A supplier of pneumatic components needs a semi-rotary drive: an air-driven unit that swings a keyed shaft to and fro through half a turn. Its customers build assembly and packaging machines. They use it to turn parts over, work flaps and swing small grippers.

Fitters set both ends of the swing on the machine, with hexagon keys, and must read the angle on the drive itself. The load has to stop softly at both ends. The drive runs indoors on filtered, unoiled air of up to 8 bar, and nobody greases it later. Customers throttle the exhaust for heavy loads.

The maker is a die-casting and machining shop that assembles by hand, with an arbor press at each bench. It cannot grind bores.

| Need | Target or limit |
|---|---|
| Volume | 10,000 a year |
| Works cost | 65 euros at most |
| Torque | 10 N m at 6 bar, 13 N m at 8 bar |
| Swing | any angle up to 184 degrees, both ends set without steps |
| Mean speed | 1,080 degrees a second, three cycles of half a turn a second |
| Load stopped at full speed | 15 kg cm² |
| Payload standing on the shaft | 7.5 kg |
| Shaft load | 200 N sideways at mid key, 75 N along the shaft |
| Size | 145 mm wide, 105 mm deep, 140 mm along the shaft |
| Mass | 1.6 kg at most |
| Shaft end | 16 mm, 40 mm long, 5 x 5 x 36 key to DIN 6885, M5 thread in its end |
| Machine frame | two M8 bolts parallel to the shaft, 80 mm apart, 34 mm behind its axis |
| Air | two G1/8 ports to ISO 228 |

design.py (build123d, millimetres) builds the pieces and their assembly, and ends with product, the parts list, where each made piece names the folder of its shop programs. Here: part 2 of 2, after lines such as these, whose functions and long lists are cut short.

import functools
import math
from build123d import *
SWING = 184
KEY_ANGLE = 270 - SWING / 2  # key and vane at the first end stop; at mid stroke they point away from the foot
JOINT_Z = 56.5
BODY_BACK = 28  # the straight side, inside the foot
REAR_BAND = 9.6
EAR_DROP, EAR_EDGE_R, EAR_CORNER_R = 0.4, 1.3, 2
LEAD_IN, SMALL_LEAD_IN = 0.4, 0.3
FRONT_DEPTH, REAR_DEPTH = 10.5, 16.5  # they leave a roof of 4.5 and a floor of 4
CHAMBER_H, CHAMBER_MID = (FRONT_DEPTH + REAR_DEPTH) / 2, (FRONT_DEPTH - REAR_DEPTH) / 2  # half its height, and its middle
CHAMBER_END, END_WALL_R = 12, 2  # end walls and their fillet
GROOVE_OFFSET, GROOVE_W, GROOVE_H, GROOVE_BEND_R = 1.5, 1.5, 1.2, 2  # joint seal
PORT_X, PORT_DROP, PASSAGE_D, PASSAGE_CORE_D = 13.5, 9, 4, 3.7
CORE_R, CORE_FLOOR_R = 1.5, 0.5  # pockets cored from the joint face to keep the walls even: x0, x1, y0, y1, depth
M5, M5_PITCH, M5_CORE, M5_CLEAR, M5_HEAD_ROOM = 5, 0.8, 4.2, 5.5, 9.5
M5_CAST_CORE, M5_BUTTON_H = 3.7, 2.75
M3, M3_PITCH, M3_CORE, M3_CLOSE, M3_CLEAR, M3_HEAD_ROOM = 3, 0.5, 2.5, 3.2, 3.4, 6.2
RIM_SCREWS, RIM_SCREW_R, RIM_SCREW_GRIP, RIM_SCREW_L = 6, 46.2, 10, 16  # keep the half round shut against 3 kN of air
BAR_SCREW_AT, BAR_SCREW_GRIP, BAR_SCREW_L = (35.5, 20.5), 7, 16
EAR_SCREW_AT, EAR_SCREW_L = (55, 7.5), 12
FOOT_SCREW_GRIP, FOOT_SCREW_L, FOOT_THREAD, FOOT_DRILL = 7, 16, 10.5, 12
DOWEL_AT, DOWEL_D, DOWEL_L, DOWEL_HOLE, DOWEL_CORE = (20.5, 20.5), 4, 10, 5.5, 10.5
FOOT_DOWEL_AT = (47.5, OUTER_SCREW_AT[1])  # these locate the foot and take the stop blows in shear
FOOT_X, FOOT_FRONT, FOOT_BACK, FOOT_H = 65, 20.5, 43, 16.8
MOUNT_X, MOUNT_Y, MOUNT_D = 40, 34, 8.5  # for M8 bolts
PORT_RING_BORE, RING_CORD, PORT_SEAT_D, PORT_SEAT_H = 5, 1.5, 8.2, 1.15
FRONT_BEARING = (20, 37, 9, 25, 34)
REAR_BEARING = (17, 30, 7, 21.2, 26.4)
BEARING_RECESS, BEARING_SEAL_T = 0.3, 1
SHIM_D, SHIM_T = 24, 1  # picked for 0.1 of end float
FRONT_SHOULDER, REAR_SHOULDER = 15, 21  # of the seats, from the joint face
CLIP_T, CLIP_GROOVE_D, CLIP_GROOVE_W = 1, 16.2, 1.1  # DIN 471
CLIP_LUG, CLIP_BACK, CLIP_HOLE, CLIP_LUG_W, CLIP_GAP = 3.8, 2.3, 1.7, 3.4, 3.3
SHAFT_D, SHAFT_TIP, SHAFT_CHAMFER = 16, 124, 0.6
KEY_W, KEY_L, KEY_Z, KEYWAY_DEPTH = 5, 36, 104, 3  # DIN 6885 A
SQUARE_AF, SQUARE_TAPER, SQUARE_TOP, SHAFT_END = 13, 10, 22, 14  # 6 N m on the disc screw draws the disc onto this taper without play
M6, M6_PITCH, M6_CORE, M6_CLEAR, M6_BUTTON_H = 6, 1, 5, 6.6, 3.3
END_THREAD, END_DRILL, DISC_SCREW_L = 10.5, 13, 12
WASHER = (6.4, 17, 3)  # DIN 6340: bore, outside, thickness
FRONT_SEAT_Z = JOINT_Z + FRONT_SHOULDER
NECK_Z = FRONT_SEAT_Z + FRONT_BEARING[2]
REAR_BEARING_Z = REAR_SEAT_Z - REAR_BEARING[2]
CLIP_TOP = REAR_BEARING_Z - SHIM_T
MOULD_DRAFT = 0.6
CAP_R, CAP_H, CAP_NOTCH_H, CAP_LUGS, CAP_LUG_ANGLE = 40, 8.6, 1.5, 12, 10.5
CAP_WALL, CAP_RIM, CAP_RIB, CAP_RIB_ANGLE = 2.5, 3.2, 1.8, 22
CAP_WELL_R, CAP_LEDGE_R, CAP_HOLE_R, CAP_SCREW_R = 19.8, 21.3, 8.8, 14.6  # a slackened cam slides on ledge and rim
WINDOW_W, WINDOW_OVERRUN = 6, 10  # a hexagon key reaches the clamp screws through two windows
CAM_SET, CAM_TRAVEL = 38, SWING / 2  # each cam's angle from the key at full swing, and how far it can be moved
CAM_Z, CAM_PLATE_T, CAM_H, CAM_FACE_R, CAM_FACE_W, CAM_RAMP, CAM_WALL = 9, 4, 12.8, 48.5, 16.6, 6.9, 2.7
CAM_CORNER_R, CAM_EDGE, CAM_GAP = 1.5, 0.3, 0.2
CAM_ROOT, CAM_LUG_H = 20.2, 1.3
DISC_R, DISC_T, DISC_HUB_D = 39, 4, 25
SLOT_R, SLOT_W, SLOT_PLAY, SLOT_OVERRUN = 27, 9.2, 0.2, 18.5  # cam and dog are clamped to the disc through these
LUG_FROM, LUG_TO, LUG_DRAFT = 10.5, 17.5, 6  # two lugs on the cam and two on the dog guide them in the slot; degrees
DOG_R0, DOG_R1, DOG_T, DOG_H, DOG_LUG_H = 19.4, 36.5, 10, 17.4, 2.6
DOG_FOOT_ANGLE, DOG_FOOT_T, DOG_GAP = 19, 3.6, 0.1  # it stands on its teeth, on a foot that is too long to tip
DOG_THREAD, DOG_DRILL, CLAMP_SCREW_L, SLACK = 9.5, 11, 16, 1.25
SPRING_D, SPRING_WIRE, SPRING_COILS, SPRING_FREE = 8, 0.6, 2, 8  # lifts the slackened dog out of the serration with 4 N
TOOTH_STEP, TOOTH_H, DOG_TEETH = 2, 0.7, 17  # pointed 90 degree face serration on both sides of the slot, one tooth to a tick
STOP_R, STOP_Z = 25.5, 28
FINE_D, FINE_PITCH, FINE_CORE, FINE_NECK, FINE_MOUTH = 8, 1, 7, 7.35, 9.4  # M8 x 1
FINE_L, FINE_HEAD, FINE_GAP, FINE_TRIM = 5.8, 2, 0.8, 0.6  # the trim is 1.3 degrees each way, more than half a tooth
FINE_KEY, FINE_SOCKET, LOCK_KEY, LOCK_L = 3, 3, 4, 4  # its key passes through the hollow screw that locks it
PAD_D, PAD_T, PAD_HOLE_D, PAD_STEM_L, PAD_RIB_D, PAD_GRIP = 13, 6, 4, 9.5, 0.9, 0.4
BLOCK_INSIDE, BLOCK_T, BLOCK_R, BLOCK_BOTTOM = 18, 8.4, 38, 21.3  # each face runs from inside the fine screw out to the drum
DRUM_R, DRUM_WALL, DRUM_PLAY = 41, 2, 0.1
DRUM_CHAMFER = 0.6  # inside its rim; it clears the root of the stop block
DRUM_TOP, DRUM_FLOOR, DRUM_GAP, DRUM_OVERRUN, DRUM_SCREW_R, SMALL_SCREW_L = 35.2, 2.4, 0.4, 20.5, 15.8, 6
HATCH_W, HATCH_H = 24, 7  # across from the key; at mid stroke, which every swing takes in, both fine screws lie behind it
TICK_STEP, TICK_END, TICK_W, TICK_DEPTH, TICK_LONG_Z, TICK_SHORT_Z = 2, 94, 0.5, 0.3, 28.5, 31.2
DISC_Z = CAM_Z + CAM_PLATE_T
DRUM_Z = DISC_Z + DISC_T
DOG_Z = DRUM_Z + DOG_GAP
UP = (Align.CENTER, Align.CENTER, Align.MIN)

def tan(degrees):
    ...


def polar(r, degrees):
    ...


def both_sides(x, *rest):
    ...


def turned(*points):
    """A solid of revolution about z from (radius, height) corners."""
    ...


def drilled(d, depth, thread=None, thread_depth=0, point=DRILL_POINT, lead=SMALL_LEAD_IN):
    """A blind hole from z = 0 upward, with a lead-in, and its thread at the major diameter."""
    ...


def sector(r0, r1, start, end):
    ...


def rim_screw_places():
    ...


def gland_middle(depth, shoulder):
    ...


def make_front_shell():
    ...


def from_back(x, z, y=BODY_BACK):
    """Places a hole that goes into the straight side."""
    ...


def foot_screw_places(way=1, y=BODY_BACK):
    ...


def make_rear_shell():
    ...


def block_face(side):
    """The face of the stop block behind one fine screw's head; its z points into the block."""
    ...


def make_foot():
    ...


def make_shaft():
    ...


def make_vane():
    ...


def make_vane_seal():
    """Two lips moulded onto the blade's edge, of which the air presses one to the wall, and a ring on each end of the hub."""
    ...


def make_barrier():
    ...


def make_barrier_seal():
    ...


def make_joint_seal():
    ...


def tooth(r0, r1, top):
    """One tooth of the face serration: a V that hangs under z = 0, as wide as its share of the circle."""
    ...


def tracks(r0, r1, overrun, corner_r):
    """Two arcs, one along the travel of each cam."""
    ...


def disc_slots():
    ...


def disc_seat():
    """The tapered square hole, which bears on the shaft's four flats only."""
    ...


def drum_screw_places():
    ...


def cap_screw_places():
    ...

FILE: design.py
@functools.cache
def cam_disc(hole_d):
    with BuildPart() as disc:
        Cylinder(DISC_R, DISC_T, align=UP)
        Cylinder(DISC_HUB_D / 2, SQUARE_TOP - DISC_Z, align=UP)
        fillet(disc.faces().filter_by(Plane.XY).sort_by(Axis.Z)[1].inner_wires()[0].edges(), 0.3)
        chamfer(disc.edges().group_by(Axis.Z)[-1], LEAD_IN)
        add(disc_seat(), mode=Mode.SUBTRACT)
        extrude(disc_slots(), DISC_T, dir=(0, 0, 1), mode=Mode.SUBTRACT)
        with Locations(drum_screw_places() + cap_screw_places()):
            Hole(hole_d / 2)
        spare = TOOTH_STEP * (DOG_TEETH // 2 + 1)
        angles = range(CAM_SET - spare, int(CAM_SET + CAM_TRAVEL) + spare + 1, TOOTH_STEP)
        with Locations([Location((0, 0, DISC_T), side * angle) for side in (1, -1) for angle in angles]):
            add(tooth(DOG_R0 - SLOT_PLAY, DOG_R1 + SLOT_PLAY, 0), mode=Mode.SUBTRACT)
        with BuildSketch(Plane.XY.offset(DISC_T)):  # the teeth end at a flat rim round each slot
            add(tracks(SLOT_R - SLOT_W / 2 - LEAD_IN, SLOT_R + SLOT_W / 2 + LEAD_IN, SLOT_OVERRUN + TOOTH_STEP, 1))
        extrude(amount=-TOOTH_H - DOG_GAP / 2, taper=2 * LUG_DRAFT, mode=Mode.SUBTRACT)
    return disc.part


def make_cam_disc():
    """Carries the dogs' blows into the square of the shaft."""
    return cam_disc(M3)


def cam_outline():
    """Flat face and two 45 degree ramps for a limit switch, and the sector that reaches in under the drum."""
    face, end = (CAM_FACE_R, CAM_FACE_W / 2), (CAM_FACE_R - CAM_RAMP, CAM_FACE_W / 2 + CAM_RAMP)
    root = (CAM_ROOT, CAM_ROOT * end[1] / end[0])
    with BuildSketch() as outline:
        Polygon(*[(x, -y) for x, y in (root, end, face)], face, end, root, align=None)
        fillet(outline.vertices(), CAM_CORNER_R)
    return outline.sketch


def cam_wall():
    with BuildSketch() as wall:
        add(cam_outline())
        inner, ramp = (CAM_FACE_R - CAM_WALL, CAM_FACE_W / 2 - CAM_WALL * tan(22.5)), 2 * CAM_RAMP
        Polygon((0, -inner[1] - ramp), (inner[0] - ramp, -inner[1] - ramp), (inner[0], -inner[1]), inner,
                (inner[0] - ramp, inner[1] + ramp), (0, inner[1] + ramp), align=None, mode=Mode.SUBTRACT)
        Circle(DRUM_R + CAM_GAP, mode=Mode.SUBTRACT)
        fillet(wall.vertices().filter_by(lambda v: abs(math.hypot(v.X, v.Y) - DRUM_R - CAM_GAP) < 0.01), 0.4)
    return wall.sketch


def lugs(high):
    """Two lugs that run in the disc's slot, one on each side of the clamp screw and its spring."""
    with BuildPart() as pair:
        with BuildSketch() as plan:
            add(sector(SLOT_R - SLOT_W / 2 + SLOT_PLAY, SLOT_R + SLOT_W / 2 - SLOT_PLAY, LUG_FROM, LUG_TO))
            fillet(plan.vertices(), 1)
            mirror(about=Plane.XZ)
        extrude(amount=high, taper=LUG_DRAFT)
    return pair.part


def make_cam():
    """Lies under the disc, as the lower jaw of the clamp."""
    with BuildPart() as cam:
        extrude(cam_outline(), CAM_PLATE_T, dir=(0, 0, 1))
        extrude(cam_wall(), CAM_H, dir=(0, 0, 1))
        chamfer(cam.edges().group_by(Axis.Z)[-1], CAM_EDGE)
        with Locations((0, 0, CAM_PLATE_T)):
            add(lugs(CAM_LUG_H))
        with Locations((SLOT_R, 0)):
            Hole(M6_CLEAR / 2)
    return cam.part


def dog_outline():
    with BuildSketch() as outline:
        add(sector(DOG_R0, DOG_R1, -DOG_FOOT_ANGLE, DOG_FOOT_ANGLE))
        fillet(outline.vertices(), 0.5)
    return outline.sketch


def dog_post():
    with BuildSketch() as post:
        add(dog_outline())
        Rectangle(3 * DISC_R, DOG_T, mode=Mode.INTERSECT)
    return post.sketch


@functools.cache
def dog_blank():
    with BuildPart() as dog:
        with BuildSketch(Plane.YZ) as section:
            Rectangle(DISC_R, DOG_FOOT_T, align=(Align.CENTER, Align.MIN))
            Rectangle(DOG_T, DOG_H, align=(Align.CENTER, Align.MIN))
            fillet(section.vertices().group_by(Axis.Y)[1].sort_by(Axis.X)[1:3], CORE_FLOOR_R)
        extrude(amount=DISC_R)
        extrude(dog_outline(), DOG_H, dir=(0, 0, 1), mode=Mode.INTERSECT)
        add(lugs(-DOG_LUG_H))
        for r0, r1 in ((DOG_R0 + SLOT_PLAY, SLOT_R - SLOT_W / 2 - LEAD_IN), (SLOT_R + SLOT_W / 2 + LEAD_IN, DOG_R1 - SLOT_PLAY)):
            with Locations((0, 0, -DOG_GAP)), PolarLocations(0, DOG_TEETH, -TOOTH_STEP * (DOG_TEETH // 2), TOOTH_STEP * DOG_TEETH):
                add(tooth(r0, r1, DOG_GAP))
    return dog.part


def make_dog():
    """Stands in the disc's serration as the nut of the clamp, and takes the pad on either face."""
    with BuildPart() as dog:
        add(dog_blank())
        with Locations((SLOT_R, 0)):
            add(drilled(M6_CORE, DOG_DRILL, M6, DOG_THREAD, point=118, lead=0), mode=Mode.SUBTRACT)
        with Locations(Location((STOP_R, 0, STOP_Z - DOG_Z), (90, 0, 0))):
            Cylinder(PAD_HOLE_D / 2, DOG_T, mode=Mode.SUBTRACT)
    return dog.part


def make_lift_spring():
    return make_ring(SPRING_D - 2 * SPRING_WIRE, SPRING_D, DOG_Z - DISC_Z)


def fine_screw_outline(shank_d):
    """(radius, height) from the tail to the head, which stands on z = 0."""
    shank, neck, head = shank_d / 2, FINE_NECK / 2, PAD_D / 2
    return [(0, -FINE_L), (neck - 0.2, -FINE_L), (shank, 0.5 - FINE_L), (shank, -FINE_PITCH), (neck, 0.2 - FINE_PITCH), (neck, -0.3),
            (neck + 0.3, 0), (head - 0.3, 0), (head, 0.3), (head, FINE_HEAD - 0.3), (head - 0.3, FINE_HEAD), (0, FINE_HEAD)]


def make_fine_screw():
    """Its flat head takes the whole pad; it is turned from its tail."""
    with BuildPart() as screw:
        add(turned(*fine_screw_outline(FINE_D)))
        with BuildSketch(Plane.XY.offset(-FINE_L)):
            RegularPolygon(FINE_KEY / 2, 6, major_radius=False)
        extrude(amount=FINE_SOCKET, mode=Mode.SUBTRACT)
    return screw.part


def make_pad():
    """A buffer whose stem holds in the dog by six crush ribs."""
    stem = PAD_HOLE_D / 2 - 0.05
    with BuildPart() as pad:
        add(turned((0, -PAD_T), (PAD_D / 2 - 0.6, -PAD_T), (PAD_D / 2 - 0.04, 0.6 - PAD_T), (PAD_D / 2, 0), (stem, 0),
                   (stem - 0.06, PAD_STEM_L - 0.8), (stem - 0.5, PAD_STEM_L), (0, PAD_STEM_L)))
        with PolarLocations((PAD_HOLE_D + PAD_GRIP - PAD_RIB_D) / 2, 6):
            add(turned((0, 0), (PAD_RIB_D / 2, 0), (PAD_RIB_D / 2 - 0.05, PAD_STEM_L - 2), (0.05, PAD_STEM_L - 1), (0, PAD_STEM_L - 1)))
    return pad.part


def tick(z):
    """A V groove from height z up to the drum's rim; it leans with the wall and widens for its draft."""
    with BuildPart() as groove:
        for at, grow in ((z, 0), (DRUM_TOP, (DRUM_TOP - z) * tan(MOULD_DRAFT))):
            with BuildSketch(Plane.XY.offset(at - DRUM_Z)):
                root = DRUM_R - (at - DRUM_Z) * tan(MOULD_DRAFT) - TICK_DEPTH - grow
                mouth, half = root + 1.5 * TICK_DEPTH + grow, 0.75 * TICK_W + grow
                Polygon((root, 0), (mouth, -half), (mouth, half), align=None)
        loft(ruled=True)
    return groove.part


def hatch():
    """The opening in the drum's wall for the keys of the fine screws."""
    with BuildPart() as opening:
        with BuildSketch(Plane.YZ.offset(-DRUM_R - 1)):
            with Locations((0, STOP_Z - DRUM_Z)):
                RectangleRounded(HATCH_W, HATCH_H, 1.5)
        extrude(amount=3 * DRUM_WALL, taper=2 * MOULD_DRAFT)
    return opening.part


def make_drum():
    high, floor, lean, hub = DRUM_TOP - DRUM_Z, DRUM_FLOOR, tan(MOULD_DRAFT), DISC_HUB_D / 2 + DRUM_PLAY
    inner = DRUM_R - DRUM_WALL - high * lean
    with BuildPart() as drum:
        add(turned((hub, LEAD_IN), (hub + LEAD_IN, 0), (DRUM_R, 0), (DRUM_R - high * lean, high), (inner, high),
                   (inner - (high - floor) * lean, floor), (hub, floor)))
        chamfer(drum.edges().group_by(Axis.Z)[-1].sort_by(SortBy.RADIUS)[0], DRUM_CHAMFER)
        fillet(drum.edges().filter_by_position(Axis.Z, floor - 0.01, floor + 0.01).filter_by(GeomType.CIRCLE).sort_by(SortBy.RADIUS)[-1], 0.5)
        extrude(tracks(DOG_R0 - DRUM_GAP, DOG_R1 + DRUM_GAP, DRUM_OVERRUN, 1), floor, dir=(0, 0, 1), mode=Mode.SUBTRACT)
        add(hatch(), mode=Mode.SUBTRACT)
        with Locations(drum_screw_places()):
            Hole(M3_CLEAR / 2)
        marks = range(-TICK_END, TICK_END + 1, TICK_STEP)  # degrees from the key, to either side
        for z, angles in ((TICK_LONG_Z, [a for a in marks if a % 10 == 0]), (TICK_SHORT_Z, [a for a in marks if a % 10])):
            with Locations([Rot(0, 0, a) for a in angles]):
                add(tick(z), mode=Mode.SUBTRACT)
    return drum.part


def make_cap():
    """Covers the clamp screws and keeps them captive; its lugs are a grip to turn the vented shaft by."""
    floor, lean, rim = CAP_NOTCH_H + CAP_WALL, tan(MOULD_DRAFT), CAP_R - CAP_RIM
    seat, well = DISC_Z - CAP_WALL, CAP_SCREW_R + M3_HEAD_ROOM / 2
    with BuildPart() as cap:
        add(turned((CAP_HOLE_R, seat), (well, seat), (well + 0.15, CAP_NOTCH_H), (rim - 0.1, CAP_NOTCH_H), (rim, 0),
                   (CAP_R - 0.1, 0), (CAP_R, CAP_NOTCH_H), (CAP_R - CAP_H * lean, CAP_H), (rim, CAP_H), (rim - 0.1, floor),
                   (CAP_LEDGE_R + 0.1, floor), (CAP_LEDGE_R, CAP_H), (CAP_WELL_R + 0.1, CAP_H), (CAP_WELL_R, DISC_Z), (CAP_HOLE_R + 0.05, DISC_Z)))
        step = 360 / CAP_LUGS
        with BuildSketch():  # notches between the grip lugs
            with PolarLocations(0, CAP_LUGS):
                add(sector(rim - 1, CAP_R + 1, (CAP_LUG_ANGLE - step) / 2, (step - CAP_LUG_ANGLE) / 2))
        extrude(amount=CAP_NOTCH_H, mode=Mode.SUBTRACT)
        with BuildSketch(Plane.XY.offset(floor)):
            with Locations([Location((0, 0), turn + k * CAP_RIB_ANGLE) for turn in (0, 180) for k in (-1, 0, 1)]), Locations(((CAP_LEDGE_R + rim) / 2, 0)):
                Rectangle(rim - CAP_LEDGE_R + 2, CAP_RIB)
        extrude(amount=CAP_H - 0.5 - floor, taper=MOULD_DRAFT)
        fillet([edge for face in cap.faces().filter_by(Plane.XY).filter_by_position(Axis.Z, floor - 0.01, floor + 0.01) for edge in face.edges()], 0.5)
        extrude(tracks(SLOT_R - WINDOW_W / 2, SLOT_R + WINDOW_W / 2, WINDOW_OVERRUN, 2), floor, dir=(0, 0, 1), mode=Mode.SUBTRACT)
        with Locations(cap_screw_places()):
            Hole(M3_CLEAR / 2)
    return cap.part


# ---------------------------------------------------------------- bought parts


def make_screw(d, length, head_d, head_h, key, button=False):
    with BuildPart() as screw:
        Cylinder(d / 2, length, align=(Align.CENTER, Align.CENTER, Align.MAX))
        chamfer(screw.edges().sort_by(Axis.Z)[0], 0.12 * d)
        with BuildSketch(Plane.XZ):
            with BuildLine():
                if button:
                    Polyline((0.7 * key, head_h), (0, head_h), (0, 0), (head_d / 2, 0), (head_d / 2, 0.15 * head_h))
                    RadiusArc((0.7 * key, head_h), (head_d / 2, 0.15 * head_h), 0.55 * head_d)
                else:
                    Polyline((0, 0), (head_d / 2, 0), (head_d / 2, 0.9 * head_h), (head_d / 2 - 0.1 * head_h, head_h), (0, head_h), close=True)
            make_face()
        revolve(axis=Axis.Z)
        with BuildSketch(Plane.XY.offset(head_h)):
            RegularPolygon(key / 2, 6, major_radius=False)
        extrude(amount=-0.55 * head_h, mode=Mode.SUBTRACT)
    return screw.part


def make_lock_screw():
    with BuildPart() as screw:
        Cylinder(FINE_D / 2, LOCK_L, align=UP)
        chamfer(screw.edges().filter_by(GeomType.CIRCLE), FINE_PITCH / 2)
        with BuildSketch():
            RegularPolygon(LOCK_KEY / 2, 6, major_radius=False)
        extrude(amount=LOCK_L, mode=Mode.SUBTRACT)
    return screw.part


def make_ring(bore, outside, high):
    with BuildPart() as ring:
        Cylinder(outside / 2, high, align=UP)
        Hole(bore / 2)
    return ring.part


def make_inner_ring(bearing):
    bore, _, wide, shoulder, _ = bearing
    with BuildPart() as ring:
        add(make_ring(bore, shoulder, wide))
        chamfer(ring.edges().filter_by(GeomType.CIRCLE).group_by(SortBy.RADIUS)[0], BEARING_RECESS)
    return ring.part


def make_outer_ring(bearing, recess):
    """The outer ring, with balls and cage as one solid"""
    _, outside, wide, shoulder, land = bearing
    r0, r1, r2, c = shoulder / 2 + 0.1, land / 2, outside / 2, BEARING_RECESS
    with BuildPart() as ring:
        add(turned((r0, recess), (r1, recess), (r1, 0), (r2 - c, 0), (r2, c), (r2, wide - c), (r2 - c, wide), (r1, wide),
                   (r1, wide - recess), (r0, wide - recess)))
    return ring.part


def make_o_ring(bore):
    with BuildPart() as ring:
        Torus((bore + RING_CORD) / 2, RING_CORD / 2)
    return ring.part


def make_dowel():
    with BuildPart() as pin:
        Cylinder(DOWEL_D / 2, DOWEL_L, align=UP)
        chamfer(pin.edges().filter_by(GeomType.CIRCLE), LEAD_IN)
    return pin.part


def make_key():
    with BuildPart() as key:
        with BuildSketch():
            SlotOverall(KEY_L, KEY_W)
        extrude(amount=KEY_W)
        chamfer(key.edges().group_by(Axis.Z)[0] + key.edges().group_by(Axis.Z)[-1], 0.3)
    return key.part


def make_circlip():
    inner, across = CLIP_GROOVE_D / 2, CLIP_GAP / 2 + CLIP_LUG_W / 2
    with BuildPart() as ring:
        with BuildSketch() as flat:
            with Locations((0, 0.2 * CLIP_BACK)):
                Circle(inner + 0.8 * CLIP_BACK)
            with Locations(both_sides(across, -0.6 * inner)):
                Rectangle(CLIP_LUG_W, inner + CLIP_LUG, align=(Align.CENTER, Align.MAX))
            Circle(inner + CLIP_LUG, mode=Mode.INTERSECT)
            Circle(inner, mode=Mode.SUBTRACT)
            Rectangle(CLIP_GAP, inner + 2 * CLIP_LUG, align=(Align.CENTER, Align.MAX), mode=Mode.SUBTRACT)
            fillet(flat.vertices(), 0.15 * CLIP_BACK)
            with Locations(both_sides(across, -math.sqrt((inner + CLIP_LUG - CLIP_HOLE) ** 2 - across**2))):
                Circle(CLIP_HOLE / 2, mode=Mode.SUBTRACT)
        extrude(amount=CLIP_T)
    return ring.part


if __name__ == "__main__":
    housing, rotor, over = Pos(0, 0, JOINT_Z), Rot(0, 0, KEY_ANGLE), Rot(0, 180, 0)
    cams = {side: Rot(0, 0, KEY_ANGLE + side * CAM_SET) for side in (1, -1)}
    pads = [at * Plane((STOP_R, side * DOG_T / 2, STOP_Z), x_dir=(0, 0, 1), z_dir=(0, -side, 0)).location for side, at in cams.items()]
    faces = [housing * block_face(side).location * over for side in (-1, 1)]
    vane = Pos(0, 0, JOINT_Z + CHAMBER_MID) * rotor
    cam, dog, pad, spring, dowel = make_cam(), make_dog(), make_pad(), make_lift_spring(), make_dowel()
    fine_screw, lock_screw, port_ring = make_fine_screw(), make_lock_screw(), make_o_ring(PORT_RING_BORE)
    bearing_seal = make_ring(FRONT_BEARING[3] + 0.2, FRONT_BEARING[4], BEARING_SEAL_T)
    bar_screw, foot_screw = make_screw(M5, BAR_SCREW_L, 8.5, 5, 4), make_screw(M5, FOOT_SCREW_L, 8.5, 5, 4)
    ear_screw, clamp_screw = make_screw(M5, EAR_SCREW_L, 9.5, M5_BUTTON_H, 3, True), make_screw(M6, CLAMP_SCREW_L, 10.5, M6_BUTTON_H, 4, True)
    rim_screw, small_screw = make_screw(M3, RIM_SCREW_L, 5.7, 1.65, 2, True), make_screw(M3, SMALL_SCREW_L, 5.7, 1.65, 2, True)

    assembly = Compound(children=[
        housing * over * make_rear_shell(),  # Rear shell-1
        housing * make_front_shell(),  # Front shell-1
        housing * make_foot(),  # Foot-1
        Pos(0, 0, JOINT_Z - GROOVE_H) * make_joint_seal(),  # Joint seal-1
        housing * make_barrier(),  # Barrier-1
        housing * make_barrier_seal(),  # Barrier seal-1
        *[Pos(at) * dowel for at in both_sides(*DOWEL_AT, JOINT_Z - DOWEL_L / 2)],  # Dowel
        *[housing * at * dowel for at in from_back(FOOT_DOWEL_AT[0], -FOOT_DOWEL_AT[1], BODY_BACK + DOWEL_L / 2)],  # Foot dowel
        *[Pos(at) * over * bar_screw for at in both_sides(*BAR_SCREW_AT, JOINT_Z - BAR_SCREW_GRIP)],  # Shell screw
        *[Pos(at) * over * ear_screw for at in both_sides(*EAR_SCREW_AT, JOINT_Z - REAR_BAND + EAR_DROP)],  # Ear screw
        *[Pos(*at, JOINT_Z - RIM_SCREW_GRIP) * over * rim_screw for at in rim_screw_places()],  # Rim screw
        *[housing * at * over * foot_screw for at in foot_screw_places(-1, BODY_BACK + FOOT_SCREW_GRIP)],  # Foot screw
        *[housing * at * port_ring for at in from_back(PORT_X, -PORT_DROP, BODY_BACK + PORT_SEAT_H / 2)],  # Port O-ring
        *[at * Pos(0, 0, FINE_GAP) * fine_screw for at in faces],  # Fine screw
        *[at * Pos(0, 0, FINE_GAP - FINE_L - LOCK_L) * lock_screw for at in faces],  # Lock screw
        Pos(0, 0, JOINT_Z + gland_middle(FRONT_DEPTH, FRONT_SHOULDER)) * make_o_ring(FRONT_BEARING[0]),  # Shaft seal-1
        Pos(0, 0, JOINT_Z - gland_middle(REAR_DEPTH, REAR_SHOULDER)) * make_o_ring(REAR_BEARING[0]),  # Rear shaft seal-1
        Pos(0, 0, FRONT_SEAT_Z) * make_outer_ring(FRONT_BEARING, BEARING_RECESS + BEARING_SEAL_T),  # Front bearing outer ring-1
        *[Pos(0, 0, z) * bearing_seal for z in (FRONT_SEAT_Z + BEARING_RECESS, NECK_Z - BEARING_RECESS - BEARING_SEAL_T)],  # Front bearing seal
        Pos(0, 0, FRONT_SEAT_Z) * make_inner_ring(FRONT_BEARING),  # Front bearing inner ring-1
        Pos(0, 0, REAR_BEARING_Z) * make_outer_ring(REAR_BEARING, BEARING_RECESS),  # Rear bearing outer ring-1
        Pos(0, 0, REAR_BEARING_Z) * make_inner_ring(REAR_BEARING),  # Rear bearing inner ring-1
        rotor * make_shaft(),  # Shaft-1
        rotor * Pos(SHAFT_D / 2 - KEYWAY_DEPTH, 0, KEY_Z) * Rot(0, 90, 0) * make_key(),  # Key-1
        vane * make_vane(),  # Vane-1
        vane * make_vane_seal(),  # Vane seal-1
        Pos(0, 0, CLIP_TOP) * make_ring(REAR_BEARING[0], SHIM_D, SHIM_T),  # Shim-1
        rotor * Pos(0, 0, CLIP_TOP - CLIP_T) * make_circlip(),  # Circlip-1
        rotor * Pos(0, 0, DISC_Z) * make_cam_disc(),  # Cam disc-1
        rotor * Pos(0, 0, DRUM_Z) * make_drum(),  # Scale drum-1
        *[rotor * Pos(*at, DRUM_Z + DRUM_FLOOR) * small_screw for at in drum_screw_places()],  # Drum screw
        *[at * Pos(0, 0, CAM_Z) * cam for at in cams.values()],  # Stop cam
        *[at * Pos(0, 0, DOG_Z) * dog for at in cams.values()],  # Stop dog
        *[at * Pos(SLOT_R, 0, DISC_Z) * spring for at in cams.values()],  # Lift spring
        *[at * pad for at in pads],  # Cushion pad
        *[at * Pos(SLOT_R, 0, CAM_Z) * over * clamp_screw for at in cams.values()],  # Clamp screw
        rotor * make_cap(),  # End cap-1
        *[rotor * Pos(*at, DISC_Z - CAP_WALL) * over * small_screw for at in cap_screw_places()],  # Cap screw
        Pos(0, 0, DISC_Z - WASHER[2]) * make_ring(*WASHER),  # Washer-1
        Pos(0, 0, DISC_Z - WASHER[2]) * over * make_screw(M6, DISC_SCREW_L, 10.5, M6_BUTTON_H, 4, True),  # Disc screw-1
    ])

    def copies(name, count):
        return [f"{name}-{k + 1}" for k in range(count)]

    front_bearing = "ball bearing 6904-2RS C3, 20 x 37 x 9, 6.4 kN"
    turning = ["Shaft-1", "Key-1", "Vane-1", "Vane seal-1", "Shim-1", "Front bearing inner ring-1", "Rear bearing inner ring-1", "Circlip-1",
               "Cam disc-1", "Scale drum-1", *copies("Drum screw", 3), "End cap-1", *copies("Cap screw", 2), "Washer-1", "Disc screw-1"]
    above, below, behind, before = [0, 0, 1], [0, 0, -1], [0, 1, 0], [0, -1, 0]
    pad_ways = [list(-Plane(at).z_dir) for at in pads]
    screw_ways = [list(Plane(at).z_dir) for at in faces]
    clamps = [polar(SLOT_R, KEY_ANGLE + side * CAM_SET) for side in cams]
    fine_thread = {"d": FINE_D, "pitch": FINE_PITCH}

    def setting(k, side):
        """As the clamp screw is slackened, the spring lifts the dog out of the serration; dog and cam then slide along the slot together."""
        at, slack = [*clamps[k - 1], DISC_Z], {f"clamp screw {k}": 360 * SLACK / M6_PITCH}
        captive = 360 * (CAM_Z - M6_BUTTON_H - CAP_NOTCH_H - CAP_WALL) / M6_PITCH
        return [{"name": f"cam {k} setting", "type": "hinge", "on": "rotor", "moves": f"cam {k}", "at": [0, 0, DISC_Z], "axis": [0, 0, side],
                 "range": [0, CAM_TRAVEL], "after": {**slack, f"dog {k} lift": SLACK, "swivel": SWING / 2},
                 "holds_by": [f"Stop dog-{k}", "Cam disc-1"]},
                {"name": f"dog {k} lift", "type": "slide", "on": f"cam {k}", "moves": f"dog {k}", "at": at, "axis": above,
                 "range": [0, SLACK], "after": slack, "holds_by": [f"Clamp screw-{k}", f"Stop cam-{k}"]},
                {"name": f"clamp screw {k}", "type": "screw", "on": f"dog {k}", "moves": f"screw {k}", "at": at, "axis": below,
                 "pitch": M6_PITCH, "range": [0, captive]}]

    def trim(k):
        """The 4 mm key backs the lock screw off; the 3 mm key then turns the fine screw through it."""
        screw = {"type": "screw", "on": "housing", "at": list(faces[k - 1].position), "axis": screw_ways[k - 1], "pitch": FINE_PITCH}
        turn = 360 * FINE_TRIM / FINE_PITCH
        return [{"name": f"fine screw {k}", **screw, "moves": f"fine {k}", "range": [-turn, turn],
                 "after": {"swivel": SWING / 2, f"lock screw {k}": -360}, "holds_by": [f"Lock screw-{k}", f"Fine screw-{k}"]},
                {"name": f"lock screw {k}", **screw, "moves": f"lock {k}", "range": [-360, 0]}]

    product = {
        "name": "Pneumatic semi-rotary vane drive, size 32",
        "yearly": 10000,
        "pieces": {
            "Front shell": {"folder": "front_shell", "material": "zinc", "finish": "#9d927c paint"},
            "Rear shell": {"folder": "rear_shell", "material": "zinc", "finish": "#9d927c paint"},
            "Foot": {"folder": "foot", "material": "aluminium A380", "finish": "#969178 paint",
                     "threads": [{"male": False, **fine_thread, "from": list(face.origin), "to": list(face.origin + BLOCK_T * face.z_dir)}
                                 for face in map(block_face, (-1, 1))]},
            "Shaft": {"folder": "shaft", "material": "steel C45", "finish": "nickel"},
            "Vane": {"folder": "vane", "material": "PA6-GF30", "finish": "#d9d2bb plastic"},
            "Vane seal": {"folder": "vane_seal", "material": "rubber NBR", "finish": "black rubber"},
            "Barrier": {"folder": "barrier", "material": "PA6-GF30", "finish": "#d9d2bb plastic"},
            "Barrier seal": {"folder": "barrier_seal", "material": "rubber NBR", "finish": "black rubber"},
            "Joint seal": {"folder": "joint_seal", "material": "rubber NBR", "finish": "black rubber"},
            "Cushion pad": {"folder": "cushion_pad", "material": "TPU", "finish": "#c9a23c plastic"},
            # Disc and dogs take the blows: sintered nickel-molybdenum steel, MPIF FD-0205-120HT, quenched and tempered
            "Cam disc": {"folder": "cam_disc", "material": "sintered steel", "finish": "blackened steel"},
            "Stop cam": {"folder": "stop_cam", "material": "sintered steel", "finish": "zinc steel"},
            "Stop dog": {"folder": "stop_dog", "material": "sintered steel", "finish": "blackened steel"},
            "Lift spring": {"folder": "lift_spring", "material": "stainless steel 304", "finish": "stainless steel"},
            "Fine screw": {"folder": "fine_screw", "material": "bolt steel 23MnB4", "finish": "blackened steel",
                           "threads": [{"male": True, **fine_thread, "from": [0, 0, -FINE_L], "to": [0, 0, -FINE_PITCH]}]},
            "Scale drum": {"folder": "scale_drum", "material": "PA6-GF30", "finish": "black plastic"},
            "End cap": {"folder": "end_cap", "material": "PA6-GF30", "finish": "black plastic"},
            "Front bearing outer ring": {"bought": front_bearing, "material": "bearing steel 100Cr6", "finish": "bright steel", "grams": 24},
            "Front bearing inner ring": {"bought": front_bearing, "material": "bearing steel 100Cr6", "finish": "bright steel", "grams": 11},
            "Front bearing seal": {"bought": front_bearing, "material": "rubber NBR", "finish": "black rubber", "grams": 0.8},
            "Rear bearing outer ring": {"bought": "BEARING 6903"},
            "Rear bearing inner ring": {"bought": "BEARING 6903"},
            "Key": {"bought": "parallel key DIN6885 A 5 x 5 x 36, steel C45", "material": "steel C45", "finish": "bright steel", "grams": 6.8},
            "Circlip": {"bought": "shaft circlip DIN 471 17 x 1, groove 16.2 x 1.1", "material": "spring steel", "finish": "blackened spring steel",
                        "grams": 0.8, "flexible": True},
            "Shim": {"bought": "shim ring 17 x 24 x 1, steel, DIN 988", "material": "steel DC01", "finish": "bright steel", "grams": 1.8},
            "Shaft seal": {"bought": "ORING 20x1.5", "material": "rubber NBR"},
            "Rear shaft seal": {"bought": "ORING 17x1.5", "material": "rubber NBR"},
            "Port O-ring": {"bought": "ORING 5x1.5", "material": "rubber NBR"},
            "Dowel": {"bought": "ISO2338 4x10"},
            "Foot dowel": {"bought": "ISO2338 4x10"},
            "Clamp screw": {"bought": "ISO7380 M6x16"},
            "Lock screw": {"bought": "hollow lock screw M8 x 1 x 4, 4 mm hexagon through, steel 45H", "material": "alloy steel 42CrMo4",
                           "finish": "blackened steel", "grams": 1, "threads": [{"male": True, **fine_thread, "from": [0, 0, 0], "to": [0, 0, LOCK_L]}]},

            "Washer": {"bought": "heavy washer DIN 6340 6.4 x 17 x 3, hardened steel", "material": "steel C45", "finish": "blackened steel", "grams": 4.6},
            # The screws below come with a locking patch to DIN 267-28 on the thread
            "Shell screw": {"bought": "ISO4762 M5x16"},
            "Foot screw": {"bought": "ISO4762 M5x16"},
            "Ear screw": {"bought": "ISO7380 M5x12"},
            "Rim screw": {"bought": "ISO7380 M3x16"},
            "Drum screw": {"bought": "ISO7380 M3x6"},
            "Cap screw": {"bought": "ISO7380 M3x6"},
            "Disc screw": {"bought": "ISO7380 M6x12"},
        },
        "bodies": {"housing": ["Rear shell-1", "Front shell-1", "Foot-1"], "rotor": turning,
                   **{f"cam {k}": [f"Stop cam-{k}", f"Lift spring-{k}"] for k in (1, 2)},
                   **{f"dog {k}": [f"Stop dog-{k}", f"Cushion pad-{k}"] for k in (1, 2)},
                   **{f"screw {k}": [f"Clamp screw-{k}"] for k in (1, 2)},
                   **{f"fine {k}": [f"Fine screw-{k}"] for k in (1, 2)},
                   **{f"lock {k}": [f"Lock screw-{k}"] for k in (1, 2)}},
        "joins": [
            ["Vane seal-1", "Vane-1", "overmould"],
            ["Vane-1", "Shaft-1", "press"],
            *[[pin, "Rear shell-1", "press"] for pin in copies("Dowel", 2) + copies("Foot dowel", 2)],
            ["Front bearing outer ring-1", "Front shell-1", "press"],
            ["Rear bearing outer ring-1", "Rear shell-1", "press"],
            ["Front bearing inner ring-1", "Shaft-1", "press"],
            ["Key-1", "Shaft-1", "press"],
            ["Circlip-1", "Shaft-1", "snap"],
            ["Cushion pad-1", "Stop dog-1", "press"],
            ["Cushion pad-2", "Stop dog-2", "press"],
        ],
        # To set an end of the swing: vent, turn the shaft to the wanted tick, slide that side's cam until its pad meets the fine screw,
        # and clamp it with 8 N m; the teeth draw it to the nearest tick. Then turn the shaft to mid stroke, and trim the fine screw through the hatch.
        "joints": [
            {"name": "swivel", "type": "hinge", "on": "housing", "moves": "rotor", "at": [0, 0, JOINT_Z], "axis": above, "range": [0, SWING]},
            *setting(1, 1), *setting(2, -1), *trim(1), *trim(2),
        ],
        "springs": [{"copy": f"Lift spring-{k}", "from": [f"cam {k}", [*at, DISC_Z]], "to": [f"dog {k}", [*at, DOG_Z]]}
                    for k, at in enumerate(clamps, 1)],
        # Each pad takes a blow of 0.4 J with the air behind it: 17.5 kg cm2 at 13% above full speed. A larger inertia is slowed by the exhaust
        # throttles, a compact 7.5 kg (110 kg cm2) to 420 degrees a second.
        "stops": [{"joint": "swivel", "at": 0, "between": ["Cushion pad-2", "Fine screw-1"]},
                  {"joint": "swivel", "at": SWING, "between": ["Cushion pad-1", "Fine screw-2"]}],
        # Supply: filtered air, 1.5 to 8 bar, from an outside 5/2 valve. The port at -x drives the shaft anticlockwise, the port at +x back.
        # Nothing is electric; a dump valve upstream is the stop circuit.
        "drives": [{"joint": "swivel", "by": ["Rear shell-1", "Vane-1"], "rated": 10, "peak": 13, "speed": 1080, "brake": False}],
        "tools": [{"on": "Shaft-1", "at": [0, 0, SHAFT_TIP], "payload_kg": 7.5}],
        # Every press is backed at the ring that it seats, and the rear bearing slides on, so no force passes through the balls.
        # The shaft seals go over the shaft's edges on a sleeve.
        "order": [
            {"put": ["Shaft-1"]},
            {"put": ["Front bearing outer ring-1", "Front bearing inner ring-1", "Front bearing seal-1", "Front bearing seal-2"], "from": below, "travel": 70},
            {"group": "front shell", "steps": [{"put": ["Front shell-1"]}, {"put": ["Shaft seal-1"], "from": above, "travel": 15}]},
            {"put": ["@front shell"], "from": below, "travel": 70},
            # The vane's seal is moulded onto it and never handled alone
            {"group": "vane", "steps": [{"put": ["Vane-1"]}, {"put": ["Vane seal-1"], "in_place": "poured"}]},
            {"put": ["@vane"], "from": below, "travel": 60},
            # The barrier's seal is stretched over one cheek into its groove
            {"group": "barrier", "steps": [{"put": ["Barrier-1"]}, {"put": ["Barrier seal-1"], "from": [1, 0, 0], "travel": 10}]},
            {"put": ["@barrier"], "from": below, "travel": 35},
            {"group": "rear shell", "steps": [{"put": ["Rear shell-1"]},
                                              {"put": copies("Dowel", 2), "from": above, "travel": 15},
                                              {"put": copies("Foot dowel", 2), "from": behind, "travel": 15},
                                              {"put": ["Rear shaft seal-1"], "from": below, "travel": 15},
                                              {"put": ["Rear bearing outer ring-1", "Rear bearing inner ring-1"], "from": below, "travel": 15},
                                              {"put": ["Joint seal-1"], "from": above, "travel": 15}]},
            {"put": ["@rear shell"], "from": below, "travel": 55},
            {"put": copies("Shell screw", 2) + copies("Ear screw", 2), "from": below, "travel": 35},
            {"put": copies("Rim screw", RIM_SCREWS), "from": below, "travel": 30},
            {"put": ["Shim-1"], "from": below, "travel": 30},
            {"put": ["Circlip-1"], "from": below, "travel": 30},
            {"group": "foot", "steps": [{"put": ["Foot-1"]},
                                        {"put": copies("Port O-ring", 2), "from": before, "travel": 15},
                                        *[{"put": [f"{name}-{k}"], "from": way, "travel": 15}
                                          for name in ("Lock screw", "Fine screw") for k, way in enumerate(screw_ways, 1)]]},
            {"put": ["@foot"], "from": behind, "travel": 20},
            {"put": copies("Foot screw", 4), "from": behind, "travel": 30},
            *[{"group": f"dog {k}", "steps": [{"put": [f"Stop dog-{k}"]}, {"put": [f"Cushion pad-{k}"], "from": way, "travel": 15}]}
              for k, way in enumerate(pad_ways, 1)],
            {"group": "stop unit", "steps": [{"put": ["Cam disc-1"]},
                                             {"put": ["Scale drum-1"], "from": above, "travel": 15},
                                             {"put": copies("Drum screw", 3), "from": above, "travel": 30},
                                             *[{"put": [f"@dog {k}"], "from": above, "travel": 30} for k in (1, 2)],
                                             {"put": copies("Lift spring", 2), "from": below, "travel": 15},
                                             {"put": copies("Stop cam", 2), "from": below, "travel": 15},
                                             {"put": copies("Clamp screw", 2), "from": below, "travel": 20},
                                             {"put": ["End cap-1"], "from": below, "travel": 15},
                                             {"put": copies("Cap screw", 2), "from": below, "travel": 20}]},
            {"put": ["@stop unit"], "from": below, "travel": 35},
            {"put": ["Washer-1"], "from": below, "travel": 20},
            {"put": ["Disc screw-1"], "from": below, "travel": 25},
            {"put": ["Key-1"], "from": list(polar(1, KEY_ANGLE)) + [0], "travel": 10},
        ],
        "show": [{"move": {"swivel": SWING}, "seconds": 1.5}, {"move": {"swivel": 0}, "seconds": 1.5},
                 {"move": {"swivel": SWING}, "seconds": 1}, {"move": {"swivel": 0}, "seconds": 1},
                 {"move": {"swivel": SWING}, "seconds": 0.5}, {"move": {"swivel": 0}, "seconds": 0.5}],
        "stands": False,
        "mounted": ["Foot-1"],
        "spec": {
            "grams": 1300,
            "flows": [{"of": "air", "bar": 8, "in": [x, FOOT_BACK - 1, JOINT_Z - PORT_DROP], "out": [x, CHAMBER_END - 2, JOINT_Z - PORT_DROP],
                       "open": {"swivel": SWING / 2}, "bore": 3} for x in (-PORT_X, PORT_X)],
            "mates": [["Foot-1", "G1/8"], ["Foot-1", f"holes {2 * MOUNT_X}"], ["Shaft-1", "M5"]],
            "loads": [*[{"on": "Shaft-1", "newtons": 200, "way": way, "at": [0, 0, KEY_Z]} for way in (before, behind)],
                      {"on": "Shaft-1", "newtons": 75, "way": below, "at": [0, 0, SHAFT_TIP]},
                      {"joint": "swivel", "newton_metres": 13},
                      {"in": "Rear shell-1", "bar": 8}, {"in": "Front shell-1", "bar": 8}],
        },
    }
